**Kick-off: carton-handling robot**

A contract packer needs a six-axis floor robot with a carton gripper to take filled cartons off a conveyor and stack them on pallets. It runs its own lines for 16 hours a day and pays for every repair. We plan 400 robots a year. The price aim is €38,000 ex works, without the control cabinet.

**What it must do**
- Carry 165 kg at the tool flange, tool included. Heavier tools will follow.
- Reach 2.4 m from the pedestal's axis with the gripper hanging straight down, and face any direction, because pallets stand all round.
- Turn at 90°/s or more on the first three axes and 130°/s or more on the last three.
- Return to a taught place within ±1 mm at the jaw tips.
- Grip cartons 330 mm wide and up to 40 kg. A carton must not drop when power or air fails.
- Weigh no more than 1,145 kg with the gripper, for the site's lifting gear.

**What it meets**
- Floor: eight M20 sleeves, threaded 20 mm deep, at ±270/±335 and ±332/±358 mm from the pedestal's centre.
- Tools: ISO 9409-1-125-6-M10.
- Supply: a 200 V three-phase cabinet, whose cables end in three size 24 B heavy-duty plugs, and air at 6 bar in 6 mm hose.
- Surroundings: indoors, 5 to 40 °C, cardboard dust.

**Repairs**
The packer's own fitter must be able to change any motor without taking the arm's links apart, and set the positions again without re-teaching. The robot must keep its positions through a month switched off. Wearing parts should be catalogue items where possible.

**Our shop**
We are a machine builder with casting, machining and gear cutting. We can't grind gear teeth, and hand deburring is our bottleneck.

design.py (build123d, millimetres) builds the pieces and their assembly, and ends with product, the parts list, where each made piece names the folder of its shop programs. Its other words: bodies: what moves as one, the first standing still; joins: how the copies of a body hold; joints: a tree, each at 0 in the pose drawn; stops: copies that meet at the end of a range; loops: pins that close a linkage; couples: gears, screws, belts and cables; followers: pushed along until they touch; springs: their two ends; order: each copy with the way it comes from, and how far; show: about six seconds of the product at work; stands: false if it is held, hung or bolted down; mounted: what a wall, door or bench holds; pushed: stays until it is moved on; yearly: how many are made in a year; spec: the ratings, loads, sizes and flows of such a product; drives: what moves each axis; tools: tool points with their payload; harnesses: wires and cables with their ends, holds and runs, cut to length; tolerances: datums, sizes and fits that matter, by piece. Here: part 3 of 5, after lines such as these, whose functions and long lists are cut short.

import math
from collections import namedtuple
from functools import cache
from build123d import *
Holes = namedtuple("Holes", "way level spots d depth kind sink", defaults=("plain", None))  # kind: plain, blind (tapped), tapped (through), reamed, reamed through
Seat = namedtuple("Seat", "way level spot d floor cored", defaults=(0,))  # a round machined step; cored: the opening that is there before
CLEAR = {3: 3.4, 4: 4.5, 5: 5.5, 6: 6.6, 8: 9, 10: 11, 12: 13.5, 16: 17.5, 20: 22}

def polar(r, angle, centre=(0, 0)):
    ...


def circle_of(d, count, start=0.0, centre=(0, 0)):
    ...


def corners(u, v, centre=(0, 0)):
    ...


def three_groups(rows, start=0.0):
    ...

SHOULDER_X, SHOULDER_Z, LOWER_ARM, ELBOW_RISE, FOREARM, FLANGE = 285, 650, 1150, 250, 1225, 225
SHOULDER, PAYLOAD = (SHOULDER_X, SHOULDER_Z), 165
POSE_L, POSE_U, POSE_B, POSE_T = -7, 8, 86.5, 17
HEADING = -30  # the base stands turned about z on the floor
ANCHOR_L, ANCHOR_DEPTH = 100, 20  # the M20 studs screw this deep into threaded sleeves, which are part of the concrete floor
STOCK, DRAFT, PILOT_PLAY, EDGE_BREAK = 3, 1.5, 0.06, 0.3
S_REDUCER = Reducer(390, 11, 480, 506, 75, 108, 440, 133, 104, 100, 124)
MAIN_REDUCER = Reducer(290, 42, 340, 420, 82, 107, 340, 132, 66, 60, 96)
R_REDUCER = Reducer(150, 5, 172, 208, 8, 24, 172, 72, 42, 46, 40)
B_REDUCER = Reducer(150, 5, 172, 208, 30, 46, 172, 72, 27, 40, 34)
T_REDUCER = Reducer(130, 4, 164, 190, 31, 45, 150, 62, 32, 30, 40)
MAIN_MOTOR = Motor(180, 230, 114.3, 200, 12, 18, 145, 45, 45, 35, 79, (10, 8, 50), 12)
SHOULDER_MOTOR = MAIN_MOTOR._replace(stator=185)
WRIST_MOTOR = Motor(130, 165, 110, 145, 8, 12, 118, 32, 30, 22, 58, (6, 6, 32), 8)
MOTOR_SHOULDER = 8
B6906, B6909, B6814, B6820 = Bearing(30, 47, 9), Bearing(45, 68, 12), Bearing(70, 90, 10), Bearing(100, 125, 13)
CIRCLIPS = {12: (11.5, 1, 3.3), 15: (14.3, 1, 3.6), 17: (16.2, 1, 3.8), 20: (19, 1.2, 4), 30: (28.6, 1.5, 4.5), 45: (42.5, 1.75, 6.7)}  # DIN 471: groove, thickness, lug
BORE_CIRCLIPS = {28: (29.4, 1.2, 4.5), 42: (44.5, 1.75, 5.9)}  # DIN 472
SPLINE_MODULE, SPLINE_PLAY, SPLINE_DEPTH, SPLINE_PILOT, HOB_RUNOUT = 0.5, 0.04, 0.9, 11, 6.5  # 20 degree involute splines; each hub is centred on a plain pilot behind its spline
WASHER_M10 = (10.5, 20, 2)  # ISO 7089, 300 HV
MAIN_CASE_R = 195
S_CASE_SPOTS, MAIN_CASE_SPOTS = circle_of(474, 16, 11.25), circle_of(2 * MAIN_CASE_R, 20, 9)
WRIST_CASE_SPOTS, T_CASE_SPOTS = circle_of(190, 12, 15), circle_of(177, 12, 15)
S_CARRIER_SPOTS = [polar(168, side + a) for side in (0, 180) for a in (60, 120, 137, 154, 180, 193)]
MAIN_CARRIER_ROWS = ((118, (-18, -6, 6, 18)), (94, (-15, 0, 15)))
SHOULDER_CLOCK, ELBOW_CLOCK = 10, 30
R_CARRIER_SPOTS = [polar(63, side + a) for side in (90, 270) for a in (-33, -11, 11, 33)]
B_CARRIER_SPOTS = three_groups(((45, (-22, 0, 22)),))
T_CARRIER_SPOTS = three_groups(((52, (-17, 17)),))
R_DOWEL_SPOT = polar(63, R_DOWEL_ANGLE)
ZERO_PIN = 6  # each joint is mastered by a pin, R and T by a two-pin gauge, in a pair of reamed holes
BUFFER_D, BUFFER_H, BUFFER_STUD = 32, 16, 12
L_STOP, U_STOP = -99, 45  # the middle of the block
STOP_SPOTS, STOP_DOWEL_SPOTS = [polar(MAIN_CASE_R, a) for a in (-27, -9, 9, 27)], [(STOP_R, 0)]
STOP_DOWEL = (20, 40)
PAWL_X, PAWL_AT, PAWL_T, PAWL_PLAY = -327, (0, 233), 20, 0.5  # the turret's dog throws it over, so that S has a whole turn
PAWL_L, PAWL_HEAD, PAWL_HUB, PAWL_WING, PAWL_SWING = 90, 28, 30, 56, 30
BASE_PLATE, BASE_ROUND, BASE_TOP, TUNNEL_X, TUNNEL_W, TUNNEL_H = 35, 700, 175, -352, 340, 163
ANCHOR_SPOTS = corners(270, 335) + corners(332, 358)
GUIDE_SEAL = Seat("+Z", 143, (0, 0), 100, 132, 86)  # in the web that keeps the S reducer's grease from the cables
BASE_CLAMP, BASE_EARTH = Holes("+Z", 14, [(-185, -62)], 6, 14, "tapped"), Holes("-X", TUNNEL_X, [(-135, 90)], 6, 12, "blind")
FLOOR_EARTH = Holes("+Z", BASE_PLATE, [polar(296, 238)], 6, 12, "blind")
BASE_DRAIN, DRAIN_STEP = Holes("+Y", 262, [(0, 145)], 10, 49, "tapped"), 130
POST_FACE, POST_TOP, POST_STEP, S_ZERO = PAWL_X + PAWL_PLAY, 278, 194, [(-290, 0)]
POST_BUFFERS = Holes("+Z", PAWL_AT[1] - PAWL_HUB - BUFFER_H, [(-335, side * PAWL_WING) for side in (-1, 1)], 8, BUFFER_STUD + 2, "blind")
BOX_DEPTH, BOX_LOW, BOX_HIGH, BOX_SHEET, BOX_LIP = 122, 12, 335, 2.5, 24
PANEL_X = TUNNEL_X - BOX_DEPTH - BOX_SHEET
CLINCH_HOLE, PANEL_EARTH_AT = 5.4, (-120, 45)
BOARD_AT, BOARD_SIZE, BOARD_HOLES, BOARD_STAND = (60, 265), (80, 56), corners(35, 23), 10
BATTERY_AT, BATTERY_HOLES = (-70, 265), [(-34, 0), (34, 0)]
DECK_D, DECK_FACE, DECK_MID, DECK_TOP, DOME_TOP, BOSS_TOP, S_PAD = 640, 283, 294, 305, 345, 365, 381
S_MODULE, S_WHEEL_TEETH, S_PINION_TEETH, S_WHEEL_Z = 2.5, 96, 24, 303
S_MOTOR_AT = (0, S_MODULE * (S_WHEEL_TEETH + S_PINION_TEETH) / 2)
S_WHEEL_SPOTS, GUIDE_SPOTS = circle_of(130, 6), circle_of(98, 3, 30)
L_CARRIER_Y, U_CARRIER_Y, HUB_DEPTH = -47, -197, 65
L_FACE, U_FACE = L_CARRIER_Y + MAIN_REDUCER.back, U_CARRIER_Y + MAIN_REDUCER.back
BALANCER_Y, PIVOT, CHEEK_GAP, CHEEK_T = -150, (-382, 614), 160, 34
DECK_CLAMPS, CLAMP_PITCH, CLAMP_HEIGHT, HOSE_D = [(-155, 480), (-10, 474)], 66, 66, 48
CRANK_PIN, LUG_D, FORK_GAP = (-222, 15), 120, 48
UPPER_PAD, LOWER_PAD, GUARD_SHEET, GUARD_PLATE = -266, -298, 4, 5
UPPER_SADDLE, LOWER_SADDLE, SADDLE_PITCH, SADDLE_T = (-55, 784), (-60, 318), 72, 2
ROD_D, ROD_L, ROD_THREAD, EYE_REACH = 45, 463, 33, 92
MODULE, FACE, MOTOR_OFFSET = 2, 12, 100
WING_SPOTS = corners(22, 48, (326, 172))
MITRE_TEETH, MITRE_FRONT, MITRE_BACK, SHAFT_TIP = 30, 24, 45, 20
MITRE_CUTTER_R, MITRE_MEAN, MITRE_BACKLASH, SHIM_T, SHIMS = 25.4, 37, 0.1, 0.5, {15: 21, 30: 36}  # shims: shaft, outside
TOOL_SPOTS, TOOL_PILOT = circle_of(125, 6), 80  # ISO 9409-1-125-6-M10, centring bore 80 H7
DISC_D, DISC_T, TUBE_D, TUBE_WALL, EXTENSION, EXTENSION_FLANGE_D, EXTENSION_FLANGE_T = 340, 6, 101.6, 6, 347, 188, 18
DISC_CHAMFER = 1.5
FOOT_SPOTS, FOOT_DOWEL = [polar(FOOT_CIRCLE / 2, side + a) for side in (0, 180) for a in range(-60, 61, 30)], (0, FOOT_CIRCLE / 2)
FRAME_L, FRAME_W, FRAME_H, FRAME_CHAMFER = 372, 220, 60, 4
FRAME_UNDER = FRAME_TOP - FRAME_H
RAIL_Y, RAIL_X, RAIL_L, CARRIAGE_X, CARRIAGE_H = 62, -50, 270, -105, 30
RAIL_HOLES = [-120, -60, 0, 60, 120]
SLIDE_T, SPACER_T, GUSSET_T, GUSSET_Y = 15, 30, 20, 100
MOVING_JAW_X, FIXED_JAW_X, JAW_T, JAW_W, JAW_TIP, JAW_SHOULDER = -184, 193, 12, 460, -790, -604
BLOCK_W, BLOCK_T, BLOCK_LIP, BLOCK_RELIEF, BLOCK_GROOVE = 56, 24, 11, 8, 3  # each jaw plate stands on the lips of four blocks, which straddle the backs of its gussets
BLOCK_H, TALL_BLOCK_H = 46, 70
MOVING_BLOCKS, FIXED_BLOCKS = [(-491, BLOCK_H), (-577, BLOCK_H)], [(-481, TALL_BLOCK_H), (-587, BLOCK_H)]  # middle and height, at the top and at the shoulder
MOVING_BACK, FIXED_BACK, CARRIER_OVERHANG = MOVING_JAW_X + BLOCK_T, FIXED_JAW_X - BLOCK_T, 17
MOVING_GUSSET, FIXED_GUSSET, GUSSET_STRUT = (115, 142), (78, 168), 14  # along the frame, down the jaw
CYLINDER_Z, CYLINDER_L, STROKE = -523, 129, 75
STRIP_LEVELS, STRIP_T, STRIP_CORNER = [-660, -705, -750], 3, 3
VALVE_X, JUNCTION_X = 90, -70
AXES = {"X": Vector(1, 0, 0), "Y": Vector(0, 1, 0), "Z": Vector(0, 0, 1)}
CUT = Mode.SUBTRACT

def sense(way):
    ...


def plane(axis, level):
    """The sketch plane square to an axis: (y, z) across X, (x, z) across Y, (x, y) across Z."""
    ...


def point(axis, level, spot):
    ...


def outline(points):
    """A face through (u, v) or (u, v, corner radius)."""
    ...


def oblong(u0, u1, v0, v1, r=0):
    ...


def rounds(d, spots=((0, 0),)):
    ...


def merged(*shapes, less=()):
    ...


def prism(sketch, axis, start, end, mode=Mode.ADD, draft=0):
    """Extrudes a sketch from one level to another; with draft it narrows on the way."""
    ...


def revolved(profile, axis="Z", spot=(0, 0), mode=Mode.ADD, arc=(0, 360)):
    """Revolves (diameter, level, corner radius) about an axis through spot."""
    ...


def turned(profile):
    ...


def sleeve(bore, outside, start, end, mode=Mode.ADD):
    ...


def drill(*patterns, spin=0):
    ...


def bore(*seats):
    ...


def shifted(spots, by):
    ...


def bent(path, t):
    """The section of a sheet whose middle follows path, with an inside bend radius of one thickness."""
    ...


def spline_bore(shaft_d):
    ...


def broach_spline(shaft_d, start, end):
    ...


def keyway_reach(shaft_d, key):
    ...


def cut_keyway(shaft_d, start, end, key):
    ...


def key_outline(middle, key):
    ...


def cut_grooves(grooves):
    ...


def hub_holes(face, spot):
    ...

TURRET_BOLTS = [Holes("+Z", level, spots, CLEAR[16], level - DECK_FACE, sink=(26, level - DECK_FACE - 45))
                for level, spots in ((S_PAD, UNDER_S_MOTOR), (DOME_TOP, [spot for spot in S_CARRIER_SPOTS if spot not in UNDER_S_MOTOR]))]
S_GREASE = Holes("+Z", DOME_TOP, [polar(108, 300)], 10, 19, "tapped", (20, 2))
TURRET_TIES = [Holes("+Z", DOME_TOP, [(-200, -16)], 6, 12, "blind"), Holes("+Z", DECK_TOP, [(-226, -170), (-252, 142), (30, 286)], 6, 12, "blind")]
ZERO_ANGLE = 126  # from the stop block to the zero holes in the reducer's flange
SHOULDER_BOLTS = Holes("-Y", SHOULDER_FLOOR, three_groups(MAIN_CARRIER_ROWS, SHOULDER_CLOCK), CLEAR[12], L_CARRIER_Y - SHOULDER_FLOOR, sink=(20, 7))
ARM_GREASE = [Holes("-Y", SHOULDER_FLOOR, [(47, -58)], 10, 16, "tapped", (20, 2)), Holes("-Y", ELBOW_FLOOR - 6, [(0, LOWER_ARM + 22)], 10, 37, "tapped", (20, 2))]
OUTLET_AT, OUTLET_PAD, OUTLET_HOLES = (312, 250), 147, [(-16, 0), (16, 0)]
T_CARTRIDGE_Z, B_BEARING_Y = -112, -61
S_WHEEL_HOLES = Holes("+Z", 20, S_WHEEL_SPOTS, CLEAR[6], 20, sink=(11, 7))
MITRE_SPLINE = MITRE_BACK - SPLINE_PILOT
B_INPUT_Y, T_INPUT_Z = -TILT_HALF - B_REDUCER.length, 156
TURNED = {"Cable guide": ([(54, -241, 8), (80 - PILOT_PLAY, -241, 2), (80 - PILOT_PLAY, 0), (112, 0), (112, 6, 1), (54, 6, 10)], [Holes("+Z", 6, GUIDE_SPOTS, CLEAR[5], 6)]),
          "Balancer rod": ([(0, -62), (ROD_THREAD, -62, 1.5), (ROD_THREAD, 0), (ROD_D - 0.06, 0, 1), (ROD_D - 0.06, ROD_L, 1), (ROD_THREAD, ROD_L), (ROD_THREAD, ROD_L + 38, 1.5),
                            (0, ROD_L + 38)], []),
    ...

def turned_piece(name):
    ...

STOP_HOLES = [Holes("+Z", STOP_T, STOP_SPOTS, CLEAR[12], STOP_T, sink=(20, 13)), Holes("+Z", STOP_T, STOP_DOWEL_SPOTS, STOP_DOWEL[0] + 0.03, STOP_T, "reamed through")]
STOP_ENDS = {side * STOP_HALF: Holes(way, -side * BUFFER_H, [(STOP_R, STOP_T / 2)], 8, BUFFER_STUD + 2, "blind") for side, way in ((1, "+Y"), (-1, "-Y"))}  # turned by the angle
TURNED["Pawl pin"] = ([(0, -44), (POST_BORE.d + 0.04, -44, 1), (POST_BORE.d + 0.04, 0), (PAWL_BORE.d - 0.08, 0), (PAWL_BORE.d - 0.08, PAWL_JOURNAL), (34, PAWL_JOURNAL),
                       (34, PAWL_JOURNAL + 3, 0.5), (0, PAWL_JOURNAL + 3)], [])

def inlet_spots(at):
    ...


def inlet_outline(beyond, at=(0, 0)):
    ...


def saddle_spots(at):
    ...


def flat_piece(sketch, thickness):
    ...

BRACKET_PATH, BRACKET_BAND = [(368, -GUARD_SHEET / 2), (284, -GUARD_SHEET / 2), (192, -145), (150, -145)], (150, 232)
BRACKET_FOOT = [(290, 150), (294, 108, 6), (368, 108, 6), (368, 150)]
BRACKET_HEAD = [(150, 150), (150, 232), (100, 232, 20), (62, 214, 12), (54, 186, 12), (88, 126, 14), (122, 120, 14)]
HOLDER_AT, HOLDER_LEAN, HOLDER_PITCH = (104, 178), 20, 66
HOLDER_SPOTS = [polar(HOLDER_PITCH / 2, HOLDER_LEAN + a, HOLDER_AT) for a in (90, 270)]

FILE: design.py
def make_elbow_bracket():
    outer = BRACKET_PATH[-1][1]
    with BuildPart() as part:
        prism(bent(BRACKET_PATH, GUARD_SHEET), "Z", *BRACKET_BAND)
        prism(outline(BRACKET_FOOT), "Y", 0, -GUARD_SHEET)
        prism(outline(BRACKET_HEAD), "Y", outer + GUARD_SHEET / 2, outer - GUARD_SHEET / 2)
        drill(Holes("+Y", 0, WING_SPOTS, CLEAR[8], GUARD_SHEET), Holes("+Y", outer + GUARD_SHEET / 2, HOLDER_SPOTS, CLEAR[6], GUARD_SHEET))
    return part.part


def make_backup_board():
    """It shares the back-up cell among the six encoders"""
    wide, high = BOARD_SIZE
    return flat_piece(merged(oblong(-wide / 2, wide / 2, -high / 2, high / 2), less=[rounds(3.2, BOARD_HOLES)]), 1.6)


# ================================================================ gripper
DOWEL_SPOT = polar(62.5, 90)


def disc_outline():
    return merged(rounds(DISC_D), less=[rounds(TOOL_PILOT + 0.6), rounds(CLEAR[10], TOOL_SPOTS + [DOWEL_SPOT])])


def make_guard_disc():
    with BuildPart() as part:
        prism(disc_outline(), "Z", 0, DISC_T)
        chamfer(part.edges().filter_by(GeomType.CIRCLE).group_by(SortBy.RADIUS)[-1], DISC_CHAMFER)  # the tool lead's conduit slides over the rim
    return part.part


TUBE_SOCKET = 8
TUBE_L = EXTENSION - 2 * (EXTENSION_FLANGE_T - TUBE_SOCKET)
TUBE_TIE = Holes("+Y", TUBE_D / 2, [(0, 90)], 6, TUBE_WALL + 0.5, "tapped")
TOOL_SPIGOT = DISC_T + 6
EXTENSION_END = [(64, -TOOL_SPIGOT, 1), (TOOL_PILOT - 0.04, -TOOL_SPIGOT, 1), (TOOL_PILOT - 0.04, 0), (EXTENSION_FLANGE_D, 0, 1), (EXTENSION_FLANGE_D, EXTENSION_FLANGE_T, 2),
                 (TUBE_D + 0.4, EXTENSION_FLANGE_T, 1), (TUBE_D + 0.4, EXTENSION_FLANGE_T - TUBE_SOCKET), (64, EXTENSION_FLANGE_T - TUBE_SOCKET)]
for name, spots, screw, dowel in (("Extension flange", TOOL_SPOTS, 10, DOWEL_SPOT), ("Extension foot", FOOT_SPOTS, 8, FOOT_DOWEL)):
    TURNED[name] = (EXTENSION_END, [Holes("+Z", EXTENSION_FLANGE_T, spots, CLEAR[screw], EXTENSION_FLANGE_T), Holes("+Z", EXTENSION_FLANGE_T, [dowel], 10.03, EXTENSION_FLANGE_T, "reamed through")])


def make_extension_flange():
    return turned_piece("Extension flange")


def make_extension_foot():
    return turned_piece("Extension foot")


def make_extension_tube():
    with BuildPart() as part:
        sleeve(TUBE_D - 2 * TUBE_WALL, TUBE_D, 0, TUBE_L)
        drill(TUBE_TIE)
    return part.part


RAIL_SPOTS = [(RAIL_X + x, side * RAIL_Y) for side in (-1, 1) for x in RAIL_HOLES]
CARRIAGE_SPOTS = [p for side in (-1, 1) for p in corners(25, 16, (CARRIAGE_X, side * RAIL_Y))]
SPACER_SPOTS = corners(30, 62, (FIXED_BACK + (CARRIER_OVERHANG - FIXED_GUSSET[0]) / 2, 0))
FRAME_POCKET, FRAME_WEB = (-170, 80, -42, 42, 12), 30
FRAME_PILOT = Seat("+Z", 0, (0, 0), TOOL_PILOT, -TOOL_SPIGOT - 1)
UNIT_HOLES = [(-20, 0), (20, 0)]
FRAME_HOLES = [Holes("+Z", 0, FOOT_SPOTS, 8, 20, "blind"), Holes("+Z", 0, [FOOT_DOWEL], 10, 16, "reamed"),
               Holes("-Z", -FRAME_H, RAIL_SPOTS, 5, 13, "blind"), Holes("-Z", -FRAME_H, SPACER_SPOTS, 8, 18, "blind"),
               Holes("+Y", FRAME_W / 2, [p for x in (VALVE_X, JUNCTION_X) for p in shifted(UNIT_HOLES, (x, -FRAME_H / 2))], 4, 11, "blind")]


def frame_outline():
    return oblong(-FRAME_L / 2, FRAME_L / 2, -FRAME_W / 2, FRAME_W / 2, 10)


def make_gripper_frame():
    with BuildPart() as part:
        prism(frame_outline(), "Z", -FRAME_H, 0)
        chamfer(part.faces().sort_by(Axis.Z)[-1].edges(), FRAME_CHAMFER)
        prism(oblong(*FRAME_POCKET), "Z", -FRAME_H, -FRAME_WEB, CUT)
        bore(FRAME_PILOT)
        drill(*FRAME_HOLES)
    return part.part


def gusset_tops(size):
    return [14, size[0] - 26]


def gusset_spots(back, way, size):
    return [(back + way * u, side * GUSSET_Y) for side in (-1, 1) for u in gusset_tops(size)]


SLIDE_OUTLINE = (MOVING_BACK - CARRIER_OVERHANG, MOVING_BACK + MOVING_GUSSET[0], -FRAME_W / 2, FRAME_W / 2, 3)
SPACER_OUTLINE = (FIXED_BACK - FIXED_GUSSET[0], FIXED_BACK + CARRIER_OVERHANG, -FRAME_W / 2, FRAME_W / 2, 3)
SLIDE_HOLES = [Holes("+Z", 0, CARRIAGE_SPOTS, CLEAR[5], SLIDE_T), Holes("+Z", 0, gusset_spots(MOVING_BACK, 1, MOVING_GUSSET), CLEAR[6], SLIDE_T, sink=(11, 7))]
SPACER_HOLES = [Holes("+Z", 0, SPACER_SPOTS, CLEAR[8], SPACER_T), Holes("+Z", 0, gusset_spots(FIXED_BACK, -1, FIXED_GUSSET), CLEAR[6], SPACER_T, sink=(11, SPACER_T - 8))]


def drilled_plate(edge, thickness, holes):
    with BuildPart() as part:
        prism(oblong(*edge), "Z", -thickness, 0)
        drill(*holes)
    return part.part


def make_slide_plate():
    return drilled_plate(SLIDE_OUTLINE, SLIDE_T, SLIDE_HOLES)


def make_jaw_spacer():
    return drilled_plate(SPACER_OUTLINE, SPACER_T, SPACER_HOLES)


MOVING_TOP, FIXED_TOP = FRAME_UNDER - CARRIAGE_H - SLIDE_T, FRAME_UNDER - SPACER_T


def gusset_outline(size):
    wide, high = size
    slope = (high - 14) / (wide - GUSSET_STRUT)
    back = wide - 18 * math.hypot(1, slope) / slope
    return merged(outline([(0, 0), (wide, 0), (wide, -14, 4), (GUSSET_STRUT, -high, 4), (0, -high)]),
                  less=[outline([(GUSSET_STRUT, -28, 5), (back - 14 / slope, -28, 5), (GUSSET_STRUT, -14 - (back - GUSSET_STRUT) * slope, 5)])])


def gusset_holes(size, top, blocks):
    upper, lower = ([(z - top, GUSSET_T / 2)] for z, _ in blocks)
    return [Holes("+Y", 0, [(u, GUSSET_T / 2) for u in gusset_tops(size)], 6, 14, "blind"), Holes("-X", 0, upper, 8, GUSSET_STRUT, "tapped"), Holes("-X", 0, lower, 8, 15, "blind")]


def gusset(size, top, blocks):
    with BuildPart() as part:
        prism(gusset_outline(size), "Z", 0, GUSSET_T)
        drill(*gusset_holes(size, top, blocks))
    return part.part


def make_moving_gusset():
    return gusset(MOVING_GUSSET, MOVING_TOP, MOVING_BLOCKS)


def make_fixed_gusset():
    return gusset(FIXED_GUSSET, FIXED_TOP, FIXED_BLOCKS)


BLOCK_WEB, BLOCK_FORK = BLOCK_T - BLOCK_RELIEF, GUSSET_T + 1
BLOCK_SCREW = Holes("+Z", BLOCK_WEB, [(0, 0)], CLEAR[8], BLOCK_WEB, sink=(15, 9))


def block_taps(high):
    return Holes("+Z", BLOCK_T, [(0, side * (high - BLOCK_LIP) / 2) for side in (-1, 1)], 6, 13, "blind")


def block_outline(high):
    return oblong(-BLOCK_W / 2, BLOCK_W / 2, -high / 2, high / 2, 2)


def jaw_block(high):
    """z runs from the gusset's back to the jaw plate."""
    with BuildPart() as part:
        prism(block_outline(high), "Z", -BLOCK_GROOVE, BLOCK_T)
        prism(oblong(-BLOCK_W, BLOCK_W, BLOCK_LIP - high / 2, high / 2 - BLOCK_LIP), "Z", BLOCK_WEB, BLOCK_T, CUT)
        prism(oblong(-BLOCK_FORK / 2, BLOCK_FORK / 2, -high, high), "Z", -BLOCK_GROOVE, 0, CUT)
        drill(BLOCK_SCREW, block_taps(high))
    return part.part


def make_jaw_block():
    return jaw_block(BLOCK_H)


def make_tall_jaw_block():
    return jaw_block(TALL_BLOCK_H)


def jaw_screws(blocks):
    return Holes("+Z", JAW_T, [p for side in (-1, 1) for z, high in blocks for p in shifted(block_taps(high).spots, (side * GUSSET_Y, z))], CLEAR[6], JAW_T, sink=(11, 7))


CYLINDER_SPOTS = corners(36, 36)  # ISO 21287, bore 80
MOVING_JAW_HOLES = [jaw_screws(MOVING_BLOCKS), Holes("+Z", JAW_T, [(0, CYLINDER_Z)], CLEAR[10] + 1, JAW_T, sink=(19, 6))]
FIXED_JAW_HOLES = [jaw_screws(FIXED_BLOCKS), Holes("+Z", JAW_T, shifted(CYLINDER_SPOTS, (0, CYLINDER_Z)), CLEAR[10], JAW_T, sink=(18, 6))]


def jaw_outline(blocks):
    (middle, high), neck_half = blocks[0], GUSSET_Y + BLOCK_W / 2
    side = [(neck_half, middle + high / 2 + 3, 5), (neck_half, middle - high / 2 - 3, 10), (JAW_W / 2, JAW_SHOULDER, 10), (JAW_W / 2, JAW_TIP, 10)]
    return outline(side + [(-y, z, r) for y, z, r in side[::-1]])


def jaw(blocks, holes):
    with BuildPart() as part:
        prism(jaw_outline(blocks), "Z", 0, JAW_T)
        drill(*holes)
    return part.part


def make_moving_jaw():
    return jaw(MOVING_BLOCKS, MOVING_JAW_HOLES)


def make_fixed_jaw():
    return jaw(FIXED_BLOCKS, FIXED_JAW_HOLES)


def strip_outline():
    return oblong(5 - JAW_W / 2, JAW_W / 2 - 5, -10, 10, STRIP_CORNER)


def make_grip_strip():
    return flat_piece(strip_outline(), STRIP_T)


ROD_TIP_X = FIXED_JAW_X - CYLINDER_L - 10 - STROKE
PUSH_L = ROD_TIP_X - MOVING_JAW_X
TURNED["Push rod"] = ([(0, 0), (40, 0, 1), (40, 70, 4), (22, 70), (22, PUSH_L - 18, 2), (16, PUSH_L - 18), (16, PUSH_L), (12, PUSH_L), (12, PUSH_L + 17, 1), (0, PUSH_L + 17)], [Holes("-Z", 0, [(0, 0)], 10, 22, "blind")])
PUSH_RELIEF = [(9.5, PUSH_L, PUSH_L + 4)]


def make_push_rod():
    with BuildPart() as part:
        add(turned_piece("Push rod"))
        cut_grooves(PUSH_RELIEF)
    return part.part


# ================================================================ bought: cycloidal reducers, from the output face (z = 0) to the input side
def reducer_levels(r):
    """Where the output plate ends, the discs end and the hold plate ends; the main bearings' outside; the radius of the cranks."""
    inside = r.length - r.nose
    return r.nose + round(0.3 * inside), r.nose + round(0.6 * inside), r.nose + round(0.84 * inside), round(r.nose_d + 0.5 * (r.spigot_d - r.nose_d)), (r.gear_d + r.planet_d + 1) / 2

def reducer_posts(r, room=0):
    with BuildSketch() as sketch:
        for k in range(3):
            SlotArc(Edge.make_circle(0.33 * r.nose_d, start_angle=120 * k - 22, end_angle=120 * k + 22), 0.17 * r.nose_d + 2 * room)
    return sketch.sketch


def crank_spots(r):
    return circle_of(2 * reducer_levels(r)[4], 3, 60)


def make_reducer_case(r, holes):
    first, second, _, race, _ = reducer_levels(r)
    shoulder = r.flange_d - 8 if r == S_REDUCER else r.body_d - PILOT_PLAY
    with BuildPart() as part:
        turned([(race, r.nose), (r.body_d - PILOT_PLAY, r.nose, 1), (shoulder, r.front), (r.flange_d, r.front, 1), (r.flange_d, r.back, 1), (r.spigot_d - PILOT_PLAY, r.back),
                (r.spigot_d - PILOT_PLAY, r.length, 1), (race, r.length), (race, second), (r.nose_d + 4, second), (r.nose_d + 4, first), (race, first)])
        drill(*holes)
    return part.part


def make_reducer_carrier(r, *holes, seat=None, pilot=None):
    first, second, third, _, _ = reducer_levels(r)
    with BuildPart() as part:
        turned([(r.bore, 0), (r.nose_d - PILOT_PLAY, 0, 1), (r.nose_d - PILOT_PLAY, first), (r.bore, first)])
        prism(reducer_posts(r), "Z", first, second)
        sleeve(r.bore, r.nose_d - PILOT_PLAY, second, third)
        prism(rounds(r.planet_d / 3, crank_spots(r)), "Z", first - 5, third, CUT)
        if seat:
            sleeve(0, seat[0], 0, seat[1], CUT)
        if pilot:
            sleeve(r.bore, pilot - PILOT_PLAY, -3, 0)
        drill(*holes)
    return part.part


def make_reducer_disc(r):
    first, second, *_ = reducer_levels(r)
    return flat_piece(merged(rounds(r.nose_d + 3), less=[rounds(r.bore + 4), reducer_posts(r, 2), rounds(r.planet_d / 3, crank_spots(r))]), (second - first - 3) / 2)


def make_reducer_crank(r):
    """A crankshaft with its planet gear."""
    first, _, third, *_ = reducer_levels(r)
    with BuildPart() as part:
        revolved([(0, first - 5), (r.planet_d / 3, first - 5), (r.planet_d / 3, third + 1), (r.planet_d, third + 1), (r.planet_d, r.length - 1), (0, r.length - 1)])
    return part.part


def reducer_ring_width(r):
    return round(0.18 * (r.length - r.nose))


def ring(bore_d, outside, width):
    with BuildPart() as part:
        sleeve(bore_d, outside, 0, width)
    return part.part


def make_reducer_bearing(r):
    return ring(r.nose_d, reducer_levels(r)[3], reducer_ring_width(r))


def make_lip_seal(bore_d, outside, width, preload=0.0):
    """preload: how far the free lip stands inside its shaft, as a share of the section."""
    wall = (outside - bore_d) / 4
    with BuildPart() as part:
        revolved([(bore_d + 2, 0), (outside, 0), (outside, width), (outside - wall, width), (outside - wall, width / 3), (bore_d + wall + 1, width / 3), (bore_d + wall, width),
                  (bore_d - preload * (outside - bore_d), width)])
    return part.part


def make_shaft_seal(size):
    return make_lip_seal(size.bore, size.outside + 0.2, size.width, 0.08)


def make_reducer_seal(r):
    return make_lip_seal(r.nose_d - PILOT_PLAY, reducer_levels(r)[3], round(0.1 * (r.length - r.nose)), 0.12)


def make_main_input_gear():
    end = MAIN_MOTOR.shaft + 1
    with BuildPart() as part:
        turned([(35, MOTOR_SHOULDER, 0.5), (50, MOTOR_SHOULDER), (50, 40), (MAIN_REDUCER.gear_d, 40), (MAIN_REDUCER.gear_d, 53), (50, 53), (50, end), (35, end)])
        cut_keyway(MAIN_MOTOR.shaft_d, 0, end, MAIN_MOTOR.key)
    return part.part


def splined_input_gear(profile, shaft_d):
    with BuildPart() as part:
        turned(profile)
        broach_spline(shaft_d, *[p[1] for p in profile if p[0] == spline_bore(shaft_d)])
    return part.part


def make_r_input_gear():
    """Its pilot is shrunk onto the tube, against the bearing."""
    minor, pilot = spline_bore(45), 45 - 0.04
    return splined_input_gear([(pilot, 0, 0.5), (58, 0), (58, 30), (R_REDUCER.gear_d, 30), (R_REDUCER.gear_d, 44), (34, 44), (34, 25), (minor, 25), (minor, SPLINE_PILOT), (pilot, SPLINE_PILOT)], 45)


def make_b_input_gear():
    minor, end = spline_bore(17), B_BEARING_Y - B_INPUT_Y
    return splined_input_gear([(minor, 0), (B_REDUCER.gear_d, 0), (B_REDUCER.gear_d, 10), (25, 10), (25, end), (17, end, 0.5), (17, 20), (minor, 20)], 17)


def make_t_input_gear():
    minor = spline_bore(15)
    return splined_input_gear([(15, 120, 0.5), (25, 120), (25, 142), (T_REDUCER.gear_d, 142), (T_REDUCER.gear_d, T_INPUT_Z), (minor, T_INPUT_Z), (minor, T_INPUT_Z - 16), (15, T_INPUT_Z - 16)], 15)


CENTRE_GEAR_TAPS = Holes("+Z", S_WHEEL_Z - DECK_FACE, S_WHEEL_SPOTS, 6, 12, "tapped")


def make_s_centre_gear():
    flange = CENTRE_GEAR_TAPS.level
    with BuildPart() as part:
        turned([(84, -132), (100, -132, 1), (100, 0), (108, 0), (108, flange - 12), (146, flange - 12), (146, flange), (110 - 0.04, flange), (110 - 0.04, 43), (100, 43), (100, 68.5, 0.4),
                (84, 68.5)])
        drill(CENTRE_GEAR_TAPS)
    return part.part


# ================================================================ bought: servomotors; the flange face is z = 0 and the shaft points to +z
def motor_section(m, corner_d):
    with BuildSketch() as sketch:
        Rectangle(m.square, m.square)
        Circle(corner_d / 2, mode=Mode.INTERSECT)
    return sketch.sketch


def motor_barrel(m):
    half, cut = m.square / 2, m.square - (m.circle / 2 - m.screw - 1) * math.sqrt(2)
    return outline([(a * u, b * v, 4) for a, b, flip in ((1, 1, 1), (-1, 1, -1), (-1, -1, 1), (1, -1, -1)) for u, v in ((half, half - cut), (half - cut, half))[::flip]])


def motor_sockets(m):
    """Mouth and way out of the power socket and of the encoder socket."""
    tail = -m.stator - m.brake - m.encoder
    if m != WRIST_MOTOR:
        return [((0, m.square / 2 + 20, -60), (0, 1, 0)), ((0, 0.29 * m.square + 16, tail + 22), (0, 1, 0))]
    return [((0, m.square / 2 + 16, -50), (0, 0, -1)), ((0, 14, tail - 12), (0, 0, -1))]


def socket_barrel(socket, d, length):
    mouth = Plane(socket[0], z_dir=socket[1])
    extrude(mouth * rounds(d), -length)


def make_motor_housing(m):
    with BuildPart() as part:
        prism(motor_section(m, m.corner), "Z", -m.flange, 0)
        prism(motor_barrel(m), "Z", -m.stator, -m.flange)
        turned([(0, 0), (m.pilot - PILOT_PLAY, 0), (m.pilot - PILOT_PLAY, 5, 1), (0, 5)])
        socket_barrel(motor_sockets(m)[0], 24 if m == WRIST_MOTOR else 40, 26)  # M23, M40
        if m == WRIST_MOTOR:
            prism(oblong(-14, 14, -46, -18, 3), "Y", m.square / 2, m.square / 2 + 22)
        sleeve(0, m.shaft_d + 5.06, -m.stator, 5, CUT)
        sleeve(0, 0.86 * m.square, 10 - m.stator, -m.flange, CUT)
        drill(Holes("+Z", 0, circle_of(m.circle, 4, 45), CLEAR[m.screw], m.flange))
    return part.part


def make_motor_stator(m):
    with BuildPart() as part:
        sleeve(m.square / 2 + 2, 0.86 * m.square, 14 - m.stator, -m.flange - 4)
    return part.part


def shaft_end_tap(m):
    return Holes("+Z", m.shaft, [(0, 0)], m.end_screw, 2.5 * m.end_screw, "tapped")


def make_motor_rotor(m):
    with BuildPart() as part:
        turned([(0, -m.stator - m.brake - 10), (m.shaft_d + 5, -m.stator - m.brake - 10), (m.shaft_d + 5, 10.1 - m.stator), (m.square / 2, 10.1 - m.stator),
                (m.square / 2, -m.flange - 0.1), (m.shaft_d + 5, -m.flange - 0.1), (m.shaft_d + 5, MOTOR_SHOULDER), (m.shaft_d, MOTOR_SHOULDER), (m.shaft_d, m.shaft, 1), (0, m.shaft)])
        prism(key_outline(m.shaft - 5 - m.key[2] / 2, m.key), "X", 0, keyway_reach(m.shaft_d, m.key) - 0.3)
        drill(shaft_end_tap(m))
    return part.part


def make_motor_brake(m):
    with BuildPart() as part:
        prism(merged(motor_barrel(m), less=[rounds(m.shaft_d + 5.2)]), "Z", -m.stator - m.brake, -m.stator)
        chamfer(part.faces().sort_by(Axis.Z)[0].outer_wire().edges(), 3)
    return part.part


def make_motor_encoder(m):
    start = -m.stator - m.brake
    with BuildPart() as part:
        revolved([(0, start - m.encoder), (0.58 * m.square, start - m.encoder, 6), (0.58 * m.square, start), (m.shaft_d + 6, start), (m.shaft_d + 6, start - 11), (0, start - 11)])
        socket_barrel(motor_sockets(m)[1], 18, 20)
    return part.part


# ================================================================ bought: bearings, mitre gears and small parts
def make_inner_ring(b):
    return ring(b.bore, b.bore + 0.32 * (b.outside - b.bore), b.width)


def make_outer_ring(b):
    inner, lip = b.bore + 0.32 * (b.outside - b.bore) + 0.1, b.outside - 0.32 * (b.outside - b.bore)
    with BuildPart() as part:
        revolved([(inner, 0.3), (lip, 0.3), (lip, 0), (b.outside, 0), (b.outside, b.width), (lip, b.width), (lip, b.width - 0.3), (inner, b.width - 0.3)])
    return part.part


def mitre_gap_section(share, hand):
    """A tooth gap between spherical involutes, square to the pitch cone at that share of its length."""
    cone, pitch = math.radians(45), MODULE * MITRE_TEETH / 2
    length, base = pitch / math.sin(cone), math.asin(math.sin(cone) * math.cos(math.radians(20)))
    involute = lambda a: math.acos(math.cos(a) / math.cos(base)) / math.sin(base) - math.acos(math.tan(base) / math.tan(a))
    twist = lambda reach: hand * (reach - MITRE_MEAN) ** 2 / (2 * MITRE_CUTTER_R * reach * math.sin(cone))
    ray = lambda a, turn: Vector(math.sin(a) * math.cos(turn), math.sin(a) * math.sin(turn), math.cos(a))
    middle, reach = math.pi / MITRE_TEETH, share * length
    square = ray(cone, middle + twist(reach))

    def corner(rise, side):
        a = cone + rise * MODULE / length
        turn = middle + side * (middle / 2 + MITRE_BACKLASH / 4 / pitch + involute(max(a, base)) - involute(cone))
        way = ray(a, turn + twist(reach / ray(a, turn + twist(reach)).dot(square)))
        return way * (reach / way.dot(square))

    left, right = ([corner(rise, side) for rise in (-1.25, -0.8, 0.1, 1.1)] for side in (1, -1))
    return Wire([Edge.make_line(*left[:2]), Edge.make_three_point_arc(*left[1:]), Edge.make_line(left[3], right[3]),
                 Edge.make_three_point_arc(*right[:0:-1]), Edge.make_line(right[1], right[0]), Edge.make_line(right[0], left[0])])


def make_mitre_gear(bore_d, hand):
    """A ground Zerol mitre gear, right-handed (1) or left-handed (-1); its thrust always seats it on its shim. The apex of its pitch cone is the origin."""
    pitch, front, back = MODULE * MITRE_TEETH / 2, MITRE_FRONT + SHIM_T, MITRE_BACK - SHIM_T
    gap = Solid.make_loft([mitre_gap_section(share / 100, hand) for share in range(70, 107, 9)])
    with BuildPart() as part:
        turned([(spline_bore(bore_d), front), (41, front), (47, 21.5), (2 * pitch + 2.8, pitch - 1.4), (52, 34), (bore_d + 10, 34), (bore_d + 10, back),
                (bore_d, back, 0.5), (bore_d, MITRE_SPLINE), (spline_bore(bore_d), MITRE_SPLINE)])
        add([gap.rotate(Axis.Z, 360 * k / MITRE_TEETH) for k in range(MITRE_TEETH)], mode=CUT)
        broach_spline(bore_d, front, MITRE_SPLINE)
    return part.part


def make_shim(shaft_d):
    return ring(shaft_d + 0.1, SHIMS[shaft_d], SHIM_T)


def make_circlip(shaft_d):
    seat, thick, lug = CIRCLIPS[shaft_d]
    return flat_piece(merged(rounds(seat + 1.2 * lug), oblong(seat / 2 - 2, seat / 2 + lug, -lug, lug, 1),
                             less=[rounds(seat), oblong(0, seat, -0.5, 0.5), rounds(lug / 2.5, [((seat + lug) / 2, side * 0.55 * lug) for side in (-1, 1)])]), thick)


def make_bore_circlip(bore_d):
    seat, thick, lug = BORE_CIRCLIPS[bore_d]
    opening = merged(rounds(seat - 1.3 * lug), less=[oblong(seat / 2 - lug, seat, -lug, lug, 1)])
    return flat_piece(merged(rounds(seat), less=[opening, oblong(0, seat, -1, 1), rounds(lug / 3, [(seat / 2 - 0.6 * lug, side * 0.6 * lug) for side in (-1, 1)])]), thick)


def make_needle_cup(b):
    return ring(b.outside - 2, b.outside, b.width)


def make_needles(b):
    return ring(b.bore + 0.04, b.outside - 2, b.width)


HEADS = {3: (5.5, 2.5), 4: (7, 3), 5: (8.5, 4), 6: (10, 5), 8: (13, 6), 10: (16, 8), 12: (18, 10), 16: (24, 14)}  # ISO 4762: head, key


def hexagon(across_flats):
    return outline(circle_of(across_flats / math.cos(math.radians(30)), 6))


def make_screw(d, length):
    head, key = HEADS[d]
    with BuildPart() as part:
        turned([(0, -length), (d, -length, d / 20), (d, 0), (head, 0), (head, d, d / 10), (0, d)])
        prism(hexagon(key), "Z", 0.45 * d, d, CUT)
    return part.part


def make_grease_plug():
    with BuildPart() as part:
        turned([(0, -6), (10, -6, 0.5), (10, 0), (14, 0), (14, 3, 0.5), (0, 3)])
        prism(hexagon(5), "Z", -2, 3, CUT)
    return part.part


def make_nut(d, across_flats, height):
    return flat_piece(merged(hexagon(across_flats), less=[rounds(d)]), height)


def make_pin(d, length):
    with BuildPart() as part:
        turned([(0, 0), (d, 0, d / 12), (d, length, d / 12), (0, length)])
    return part.part


ROD_END_TAP = Holes("-Z", -EYE_REACH, [(0, 0)], ROD_THREAD, 42, "tapped")


def make_rod_end():
    with BuildPart() as part:
        prism(rounds(88), "Y", -16, 16)
        revolved([(0, -EYE_REACH), (47, -EYE_REACH), (47, -66), (40, -60), (40, -46), (30, -36), (0, -36)])
        Sphere(30, rotation=(90, 0, 0), mode=CUT)
        drill(ROD_END_TAP)
    return part.part


def make_rod_end_ball():
    with BuildPart() as part:
        Sphere(29.96, rotation=(90, 0, 0))
        prism(rounds(46), "Y", -23, 23)
        prism(rounds(40), "Y", -31, 31, CUT)
    return part.part


def make_buffer():
    with BuildPart() as part:
        revolved([(0, -BUFFER_STUD), (8, -BUFFER_STUD), (8, 0), (BUFFER_D, 0), (BUFFER_D, BUFFER_H, 3), (0, BUFFER_H)])
    return part.part


def make_saddle():
    """A sheet clamp for the sleeve, which runs along y."""
    r, t = HOSE_D / 2, SADDLE_T
    with BuildPart() as part:
        prism(merged(rounds(HOSE_D + 2 * t, [(0, r)]), oblong(-r - t, r + t, 0, r), oblong(-44, 44, 0, t),
                     less=[rounds(HOSE_D, [(0, r)]), oblong(-r, r, -1, r), oblong(-50, 50, -5, 0)]), "Y", -17, 17)
        drill(Holes("+Z", t, saddle_spots((0, 0)), CLEAR[4], t))
    return part.part


def make_clamp_half():
    """Half of a block clamp; the sleeve runs along x."""
    with BuildPart() as part:
        prism(oblong(-15, 15, -43, 43, 3), "Z", 0, CLAMP_HEIGHT / 2)
        prism(rounds(HOSE_D, [(0, CLAMP_HEIGHT / 2)]), "X", -22, 22, CUT)
        drill(Holes("-Z", 0, [(0, -CLAMP_PITCH / 2), (0, CLAMP_PITCH / 2)], 7, CLAMP_HEIGHT / 2))
    return part.part


HOLDER_TAPS = Holes("-Z", 0, [(0, -HOLDER_PITCH / 2), (0, HOLDER_PITCH / 2)], 6, 16, "tapped")


def make_sleeve_holder():
    with BuildPart() as part:
        prism(merged(oblong(-41, 41, 0, 26, 3), rounds(HOSE_D + 10, [(0, 30)]), less=[rounds(HOSE_D, [(0, 30)])]), "X", -20, 20)
        drill(HOLDER_TAPS)
    return part.part


def make_earth_stud():
    """The ring terminal lies between its collar and its nut"""
    with BuildPart() as part:
        turned([(0, -9), (6, -9, 0.5), (6, 0), (12, 0), (12, 4), (6, 4), (6, 5), (11, 5), (11, 10, 0.5), (0, 10)])
    return part.part


def make_clinch_nut():
    """Its knurled shank is pressed into the sheet"""
    with BuildPart() as part:
        turned([(4, -2.2), (CLINCH_HOLE + 0.04, -2.2), (CLINCH_HOLE + 0.04, 0), (7.9, 0), (7.9, 2, 0.3), (4, 2)])
    return part.part


def make_panel_earth_stud():
    with BuildPart() as part:
        turned([(0, -2.2), (CLINCH_HOLE + 0.04, -2.2), (CLINCH_HOLE + 0.04, 0), (10, 0), (10, 4), (5, 4), (5, 5), (9, 5), (9, 9, 0.5), (0, 9)])
    return part.part


def make_tie_mount():
    """A cradle on an M6 stud; the bundle runs along x."""
    with BuildPart() as part:
        prism(oblong(-9, 9, -7, 7, 2), "Z", 0, 10)
        prism(oblong(-4.5, 4.5, 4, 7), "Y", -7, 7, CUT)
        sleeve(0, 6, -8, 0)
    return part.part


TRUNK_D, CONDUIT_D, CLAMP_FOOT = 34, 18, 10


def make_pipe_clamp(d):
    """Two rubber-lined steel halves, screwed together at their ears, on an M6 stud; the bundle runs along x"""
    middle = CLAMP_FOOT + d / 2
    with BuildPart() as part:
        prism(merged(rounds(d + 9, [(0, middle)]), oblong(-d / 2 - 11, d / 2 + 11, middle - 3, middle + 3, 1)), "X", -10, 10)
        prism(hexagon(12), "Z", 0, CLAMP_FOOT - 2)
        prism(rounds(d, [(0, middle)]), "X", -10, 10, CUT)
        sleeve(0, 6, -8, 0)
    return part.part


def make_inlet():
    """A heavy-duty bulkhead housing with its insert and locking lever."""
    with BuildPart() as part:
        prism(oblong(-21.5, 21.5, -70, 70, 4), "Z", 0, 4)
        prism(inlet_outline(4), "Z", 4, 29)
        prism(inlet_outline(-0.5), "Z", -12, 0)
        prism(inlet_outline(-0.5), "Z", 16, 29, CUT)
        prism(oblong(-27, 27, -10, 10, 3), "Z", 9, 15)
        drill(Holes("+Z", 4, inlet_spots((0, 0)), CLEAR[4], 4))
    return part.part


def make_bulkhead(passage):
    with BuildPart() as part:
        prism(hexagon(20), "Z", 0, 6)
        sleeve(0, 16, -14, 0)
        sleeve(0, 13, 6, 20)
        sleeve(0, passage, -14 if passage < 8 else 10, 20, CUT)
    return part.part


def make_battery():
    with BuildPart() as part:
        prism(merged(oblong(-40, 40, -12, 12, 4), less=[rounds(CLEAR[4], BATTERY_HOLES)]), "Z", 0, 3)
        prism(oblong(-28, 28, -18, 18, 4), "Z", 0, 20)
    return part.part


def make_outlet():
    """The block on the elbow casing where the user's air line and wires end."""
    with BuildPart() as part:
        prism(oblong(-25, 25, -28, 28, 4), "Z", 0, 26)
        prism(rounds(13, [(-15, 15), (15, 15)]), "X", -33, 37)
        prism(rounds(4, [(-15, 15)]), "X", -33, 37, CUT)
        drill(Holes("+Z", 26, OUTLET_HOLES, CLEAR[5], 26))
    return part.part


def make_rail():
    with BuildPart() as part:
        prism(outline([(-10, 0), (10, 0), (10, 6), (7.3, 8), (7.3, 11), (10, 13), (10, 17.5), (-10, 17.5), (-10, 13), (-7.3, 11), (-7.3, 8), (-10, 6)]), "X", -RAIL_L / 2, RAIL_L / 2)
        drill(Holes("+Z", 17.5, [(x, 0) for x in RAIL_HOLES], 6, 17.5, sink=(9.5, 8.5)))
    return part.part


CARRIAGE_TAPS = Holes("+Z", CARRIAGE_H, corners(25, 16), 5, 6, "tapped")


def make_carriage():
    side = [(10.05, 0), (10.05, 6), (7.35, 8.05), (7.35, 10.95), (10.05, 13), (10.05, 17.55)]
    with BuildPart() as part:
        prism(oblong(-22, 22, 4.6, CARRIAGE_H), "X", -32.5, 32.5)
        prism(oblong(-21, 21, 4.6, CARRIAGE_H - 1), "X", -49, 49)
        prism(outline(side + [(-y, z) for y, z in side[::-1]]), "X", -49, 49, CUT)
        drill(CARRIAGE_TAPS)
    return part.part


CYLINDER_TAPS = Holes("-Z", 0, CYLINDER_SPOTS, 10, 22, "tapped")
CYLINDER_PORTS, CYLINDER_ELBOW = [(0, 9), (0, CYLINDER_L - 9)], 32  # the rear port has a push-in elbow, whose mouth stands clear of the jaw blocks


def make_cylinder_body():
    with BuildPart() as part:
        prism(merged(oblong(-47.75, 47.75, -47.75, 47.75, 8), less=[Rot(0, 0, 90 * k) * oblong(42.5, 48.5, v - 2.5, v + 2.5) for k in range(4) for v in (-26, 26)]), "Z", 0, CYLINDER_L)
        prism(rounds(13, CYLINDER_PORTS), "Y", 47, 62)
        prism(rounds(12, [(0, 55)]), "Z", CYLINDER_PORTS[0][1], CYLINDER_ELBOW)
        sleeve(0, 80, 16, CYLINDER_L - 16, CUT)
        sleeve(0, 40, 6, CYLINDER_L - 6, CUT)
        sleeve(0, 20.06, 20, CYLINDER_L, CUT)
        for port, mouth in zip(CYLINDER_PORTS, (58, 62)):
            prism(rounds(4, [port]), "Y", 15, mouth, CUT)
        prism(rounds(5, [(0, 55)]), "Z", CYLINDER_PORTS[0][1] - 3, CYLINDER_ELBOW, CUT)
        drill(CYLINDER_TAPS)
    return part.part


PISTON_ROD_TAP = Holes("+Z", CYLINDER_L + 10 + STROKE, [(0, 0)], 12, 20, "tapped")


def make_cylinder_rod():
    with BuildPart() as part:
        sleeve(0, 79.94, 16 + STROKE, CYLINDER_L - 16)
        sleeve(0, 20, 16 + STROKE, PISTON_ROD_TAP.level)
        drill(PISTON_ROD_TAP)
    return part.part


def make_cylinder_switch():
    return flat_piece(oblong(-2.6, 2.6, -2.5, 2.5), 28)


VALVE_PORTS = [(-9, 14), (9, 14)]


def make_valve():
    with BuildPart() as part:
        prism(oblong(-32, 32, -18, 18, 2), "Z", 0, 26)
        prism(oblong(-62, 62, -14, 14, 3), "Z", 2, 24)
        prism(rounds(12, VALVE_PORTS), "Y", 18, 32)
        prism(rounds(12, [(0, 14)]), "Y", -18, -32)
        drill(Holes("+Z", 26, UNIT_HOLES, CLEAR[4], 26))
    return part.part


def make_junction():
    with BuildPart() as part:
        prism(oblong(-36, 36, -16, 16, 4), "Z", 0, 26)
        prism(rounds(12, [(0, 14)]), "Y", -16, -26)
        drill(Holes("+Z", 26, UNIT_HOLES, CLEAR[4], 26))
    return part.part


# ================================================================ frames of the links as posed
SITE, FLOOR = Pos(0, 0, ANCHOR_DEPTH) * Rot(0, 0, HEADING), Location()  # the links count from the base's sole and its own axes; SITE sets these into the room
ARM = Pos(SHOULDER_X, 0, SHOULDER_Z) * Rot(0, POSE_L, 0)
ELBOW = ARM * Pos(0, 0, LOWER_ARM) * Rot(0, POSE_U, 0)
WRIST = ELBOW * Pos(FOREARM, 0, ELBOW_RISE)
TILT = WRIST * Rot(0, POSE_B - 90, 0)
TOOL = TILT * Pos(0, 0, -FLANGE) * Rot(0, 0, POSE_T)
PIVOT_AT, PIN_AT = point("Y", BALANCER_Y, PIVOT), (ARM * Pos(point("Y", BALANCER_Y, CRANK_PIN))).position
BALANCER = Plane(PIVOT_AT, x_dir=(PIN_AT - PIVOT_AT).cross(AXES["Y"]), z_dir=PIN_AT - PIVOT_AT).location


def on(way, level, spot=(0, 0), spin=0.0):
    """A place in a link whose own z points that way."""
    return Plane(point(way, level, spot), x_dir=plane(way, 0).x_dir, z_dir=AXES[way[-1]] * sense(way)).location * Rot(0, 0, spin)


def where(frame, x=0.0, y=0.0, z=0.0):
    return [round(v, 4) for v in (SITE * frame * Pos(x, y, z)).position]


def toward(frame, x=0.0, y=0.0, z=1.0):
    return [round(v, 7) for v in (SITE * frame * Pos(x, y, z)).position - (SITE * frame).position]


def meshing(spin, teeth, mate_teeth, direction=0.0):
    """The spin at which a gear meshes with one of that spin, from which it lies in that direction."""
    return direction + 180 + 180 / mate_teeth - (spin - direction) * teeth / mate_teeth


# ================================================================ assembly plan: each copy's place, body and way in
PLACES, BODIES, JOINS, ORDER = {}, {}, [], []


def copy_of(name, body, place):
    PLACES.setdefault(name, []).append(SITE * place)
    BODIES.setdefault(body, []).append(f"{name}-{len(PLACES[name])}")
    return BODIES[body][-1]


def step(names, place, travel):
    """travel: mm along the place's own z, or a list of moves in its own axes."""
    if isinstance(travel, list):
        ORDER.append({"put": names, "path": [toward(place, *move) for move in travel]})
    else:
        ORDER.append({"put": names, "from": toward(place, z=math.copysign(1, travel)), "travel": abs(travel)} if travel else {"put": names})
    return names


def put(name, body, place, travel, **joins):
    new = step([copy_of(name, body, place)], place, travel)[0]
    JOINS.extend([new, other, how] for how, other in joins.items())
    return new


def close_group(name, since, place, travel):
    """What was put since then is built on the bench, and goes in as one."""
    ORDER[since:] = [{"group": name, "steps": ORDER[since:]}]
    step(["@" + name], place, travel)


def screws(d, length, body, frame, way, level, spots):
    """Class 12.9, zinc flake coated, set with thread locker. Faces that close a grease room get liquid sealant"""
    return [put(f"Screw M{d}x{length}", body, frame * on(way, level, spot), length + 5) for spot in spots]


def screws_in(holes, d, length, body, frame):
    return screws(d, length, body, frame, holes.way, holes.level - sense(holes.way) * (holes.sink[1] if holes.sink else 0), holes.spots)


def screws_on_washers(length, body, frame, way, level, spots):
    """M10 on or in aluminium: tightened to 33 kN, which is 150 MPa under the washer."""
    for spot in spots:
        put("Washer M10", body, frame * on(way, level, spot), 20)
    screws(10, length, body, frame, way, level + sense(way) * WASHER_M10[2], spots)


def plugs(body, frame, *patterns):
    for h in patterns:
        for spot in h.spots:
            put("Grease plug", body, frame * on(h.way, h.level - sense(h.way) * (h.sink[1] if h.sink else 0), spot), 15)


def bearing(size, housing_body, shaft_body, place, travel, housing=None, shaft_copy=None):
    outer, inner = step([copy_of(f"Bearing {size} outer ring", housing_body, place), copy_of(f"Bearing {size} inner ring", shaft_body, place)], place, travel)
    JOINS.extend([ring_copy, mate, "press"] for ring_copy, mate in ((outer, housing), (inner, shaft_copy)) if mate)
    return outer, inner


def pressed(piece, *rings):
    JOINS.extend([ring_copy, piece, "press"] for ring_copy in rings)


def needle_bearing(size, body, place, travel, housing):
    pressed(housing, step([copy_of(f"Needle bearing {size} {part}", body, place) for part in ("cup", "needles")], place, travel)[0])


def bore_circlip(housing, body, frame, slot, travel):
    put(f"Bore circlip {slot.cored}", body, frame * on(slot.way, slot.floor, slot.spot), travel, snap=housing)


def circlip(shaft_copy, body, shaft_place, shaft_d, face, side, travel):
    put(f"Circlip {shaft_d}", body, shaft_place * Pos(0, 0, face - (side < 0) * CIRCLIPS[shaft_d][1]), travel, snap=shaft_copy)


def reducer(name, r, case_body, carrier_body, case_place, carrier_place, travel):
    first, second, *_ = reducer_levels(r)
    case = [("case", 0), ("seal", r.nose), ("main bearing", first - reducer_ring_width(r)), ("main bearing", second)]
    carrier = [("carrier", Pos()), ("disc", Pos(0, 0, first + 1)), ("disc", Pos(0, 0, (first + second + 1) / 2)), *[("crank", Pos(*spot)) for spot in crank_spots(r)]]
    return step([copy_of(f"{name} {part}", case_body, case_place * Pos(0, 0, z)) for part, z in case]
                + [copy_of(f"{name} {part}", carrier_body, carrier_place * place) for part, place in carrier], case_place, travel)[0]


def motor(name, m, axis, body, face, housing_spin, rotor_spin, pinion):
    since, rotor, shaft_place = len(ORDER), f"{axis} rotor", face * Rot(0, 0, rotor_spin)
    parts = [copy_of(f"{name} {part}", body, face * Rot(0, 0, housing_spin)) for part in ("housing", "stator", "brake", "encoder")] + [copy_of(f"{name} rotor", rotor, shaft_place)]
    step(parts, face, 0)
    put(pinion, rotor, shaft_place, 100)
    put(f"End washer M{m.end_screw}", rotor, shaft_place * Pos(0, 0, m.shaft + 1), 40)
    screws(m.end_screw, 20 if m == WRIST_MOTOR else 25, rotor, shaft_place, "+Z", m.shaft + 1 + END_WASHERS[m.end_screw][2], [(0, 0)])
    close_group(f"{axis} motor", since, face, -110)
    screws(m.screw, 25 if m == WRIST_MOTOR else 35, body, face, "-Z", -m.flange, circle_of(m.circle, 4, 45))
    MOTORS[axis] = (m, face * Rot(0, 0, housing_spin), parts)


def mitre_on(shaft_copy, body, place, shaft_d, name=None, sideways=()):
    """place: the apex, with z toward the gear's back. The shim behind the gear is picked to set the mesh, the one before it to leave no end play."""
    way_in = lambda lift: [(0, 0, -lift), *sideways]
    put(f"Shim {shaft_d}", body, place * Pos(0, 0, MITRE_BACK - SHIM_T), way_in(27 if sideways else 50))
    put(name or f"Mitre gear {shaft_d}", body, place, way_in(27 if sideways else 50))
    put(f"Shim {shaft_d}", body, place * Pos(0, 0, MITRE_FRONT), way_in(10 if sideways else 30))
    circlip(shaft_copy, body, place, shaft_d, MITRE_FRONT, -1, way_in(10 if sideways else 30))


END_WASHERS, MOTORS, TIES = {8: (9, 28, 3), 12: (13.5, 44, 4)}, {}, {}  # ISO 7094
S_CASE_HOLES = Holes("-Z", S_REDUCER.nose, S_CASE_SPOTS, CLEAR[12], S_REDUCER.back - S_REDUCER.nose, sink=(28, S_REDUCER.front - S_REDUCER.nose))
MAIN_CASE_HOLES = Holes("-Z", MAIN_REDUCER.front, MAIN_CASE_SPOTS, CLEAR[12], MAIN_REDUCER.back - MAIN_REDUCER.front, sink=(20, 13))
MAIN_CASE_PINS = [Holes("-Z", MAIN_REDUCER.front, STOP_DOWEL_SPOTS, STOP_DOWEL[0], 21, "reamed"),
                  Holes("-Z", MAIN_REDUCER.front, [polar(MAIN_CASE_R, side * ZERO_ANGLE) for side in (-1, 1)], ZERO_PIN, 14, "reamed")]
R_CASE_HOLES = Holes("-Z", R_REDUCER.front, WRIST_CASE_SPOTS, CLEAR[8], R_REDUCER.back - R_REDUCER.front, sink=(14, 4))  # the wrist's cast cheek passes 5 over the heads
B_CASE_HOLES = Holes("-Z", B_REDUCER.front, WRIST_CASE_SPOTS, CLEAR[8], B_REDUCER.back - B_REDUCER.front)
R_CARRIER_DOWELS = Holes("-Z", 0, [(R_DOWEL_SPOT[0], -R_DOWEL_SPOT[1])], 10, 12, "reamed")
T_CASE_HOLES = Holes("-Z", T_REDUCER.front, T_CASE_SPOTS, CLEAR[6], T_REDUCER.back - T_REDUCER.front)
S_CARRIER_TAPS = Holes("-Z", 0, [(x, -y) for x, y in S_CARRIER_SPOTS], 16, 30, "tapped")
MAIN_CARRIER_TAPS = Holes("-Z", 0, three_groups(MAIN_CARRIER_ROWS), 12, 24, "tapped")
R_CARRIER_TAPS, T_CARRIER_TAPS = Holes("-Z", 0, R_CARRIER_SPOTS, 10, 20, "tapped"), Holes("-Z", 0, T_CARRIER_SPOTS, 10, 18, "tapped")
B_CARRIER_HOLES = Holes("+Z", reducer_levels(B_REDUCER)[2], B_CARRIER_SPOTS, CLEAR[10], reducer_levels(B_REDUCER)[2], sink=(16.5, 8))


def cable_mounts(piece, body, frame, holes, **spins):
    for (name, spin), spot in zip(spins.items(), holes.spots):
        place = frame * on(holes.way, holes.level - sense(holes.way) * (holes.sink[1] if holes.sink else 0), spot, spin)
        TIES[name] = (put(piece, body, place, 15), place)


EARTH, PANEL_EARTH = on("-X", TUNNEL_X - BOX_SHEET, BASE_EARTH.spots[0]), on("+X", PANEL_X + BOX_SHEET, PANEL_EARTH_AT)
PAWL = on("-X", PAWL_X, PAWL_AT, 180 - PAWL_SWING)


def fit_base_and_turret():
    put("Base", "base", FLOOR, 0)
    for spot in ANCHOR_SPOTS:
        put("Anchor stud", "base", on("+Z", -ANCHOR_DEPTH, spot), ANCHOR_L)
        put("Anchor washer", "base", on("+Z", BASE_PLATE - 2, spot), 70)
        put("Anchor nut", "base", on("+Z", BASE_PLATE + 1, spot), 70)
    put("Earth stud", "base", on("+Z", BASE_PLATE, FLOOR_EARTH.spots[0]), 15)
    plugs("base", FLOOR, BASE_DRAIN)
    for spot in POST_BUFFERS.spots:
        put("Stop buffer", "base", on("+Z", POST_BUFFERS.level, spot), 20)
    put("Stop pawl", "stop pawl", PAWL, 40)
    put("Pawl pin", "base", on("-X", POST_FACE, PAWL_AT), 75, press="Base-1")
    cable_mounts("Trunk clamp", "base", FLOOR, BASE_CLAMP, floor=-48)
    step(ORDER.pop()["put"], FLOOR, [(0, 0, 30), (-300, 0, 0)])  # through the tunnel
    put("Seal 80", "base", on("+Z", GUIDE_SEAL.floor), 60, press="Base-1")
    output = on("-Z", DECK_FACE)
    reducer("S reducer", S_REDUCER, "base", "turret", output, output, -150)
    screws_in(S_CASE_HOLES, 12, 55, "base", output)
    lower = bearing(6820, "turret", "S centre gear", on("+Z", DECK_FACE - B6820.width), 40, "S reducer carrier-1")
    centre = put("S centre gear", "S centre gear", on("+Z", DECK_FACE), 160, press=lower[1])
    put("S wheel", "S centre gear", on("+Z", S_WHEEL_Z), 80)
    screws_in(S_WHEEL_HOLES, 6, 25, "S centre gear", on("+Z", S_WHEEL_Z))
    since = len(ORDER)
    turret = put("Turret", "turret", FLOOR, 0)
    put("Seal 100", "turret", on("-Z", 352), 90, press=turret)
    pressed(centre, bearing(6820, "turret", "S centre gear", on("+Z", 326), -80, turret)[1])
    close_group("turret", since, FLOOR, 120)
    for holes in TURRET_BOLTS:
        screws_in(holes, 16, 70, "turret", FLOOR)
    put("Cable guide", "turret", on("+Z", BOSS_TOP), 240)
    screws(5, 16, "turret", FLOOR, "+Z", BOSS_TOP + 6, GUIDE_SPOTS)
    plugs("turret", FLOOR, S_GREASE)
    plugs("turret", FLOOR, hub_holes(L_FACE, SHOULDER)[2])
    cable_mounts("Trunk clamp", "turret", FLOOR, TURRET_TIES[0], dome=0)
    cable_mounts("Tie mount", "turret", FLOOR, TURRET_TIES[1], near=-55, far=55, chin=-5)
    motor("Main motor", MAIN_MOTOR, "S", "turret", on("-Z", S_PAD, S_MOTOR_AT), 90, 180 / S_PINION_TEETH, "S pinion")
    step(ORDER.pop(-4)["put"], FLOOR, [(0, 0, 40), (0, -150, 0)])  # the screw under the shoulder hub comes from the near side


def main_reducer(body, case, carrier, travel):
    """Four of the case's screws also hold the stop block; one stout dowel takes its thrust."""
    housing = reducer("Main reducer", MAIN_REDUCER, body, "lower arm", case, carrier, travel)
    screws_in(MAIN_CASE_HOLES._replace(spots=MAIN_CASE_SPOTS[2:-2]), 12, 35, body, case)
    block = case * on("-Z", MAIN_REDUCER.front)
    for spot in STOP_DOWEL_SPOTS:
        put("Dowel 20x40", body, block * on("+Z", -STOP_DOWEL[1] / 2, spot), 30, press=housing)
    since = len(ORDER)
    put("Stop block", body, block, 0)
    for angle, h in STOP_ENDS.items():
        put("Stop buffer", body, block * Rot(0, 0, angle) * on(h.way, h.level, h.spots[0]), 20)
    close_group(f"{body} stop", since, block, 40)
    screws_in(STOP_HOLES[0], 12, 70, body, block)


def fit_shoulder():
    main_reducer("turret", on("+Y", L_CARRIER_Y, SHOULDER, L_STOP - 90), ARM * on("+Y", L_CARRIER_Y, spin=-SHOULDER_CLOCK), -60)
    put("Lower arm", "lower arm", ARM, [(0, -42, 0), (150, 0, 150)])
    screws_in(SHOULDER_BOLTS, 12, 150, "lower arm", ARM)
    plugs("lower arm", ARM, *ARM_GREASE)
    motor("Shoulder motor", SHOULDER_MOTOR, "L", "turret", on("-Y", L_FACE + HUB_DEPTH, SHOULDER), 90, 0, "Main input gear")
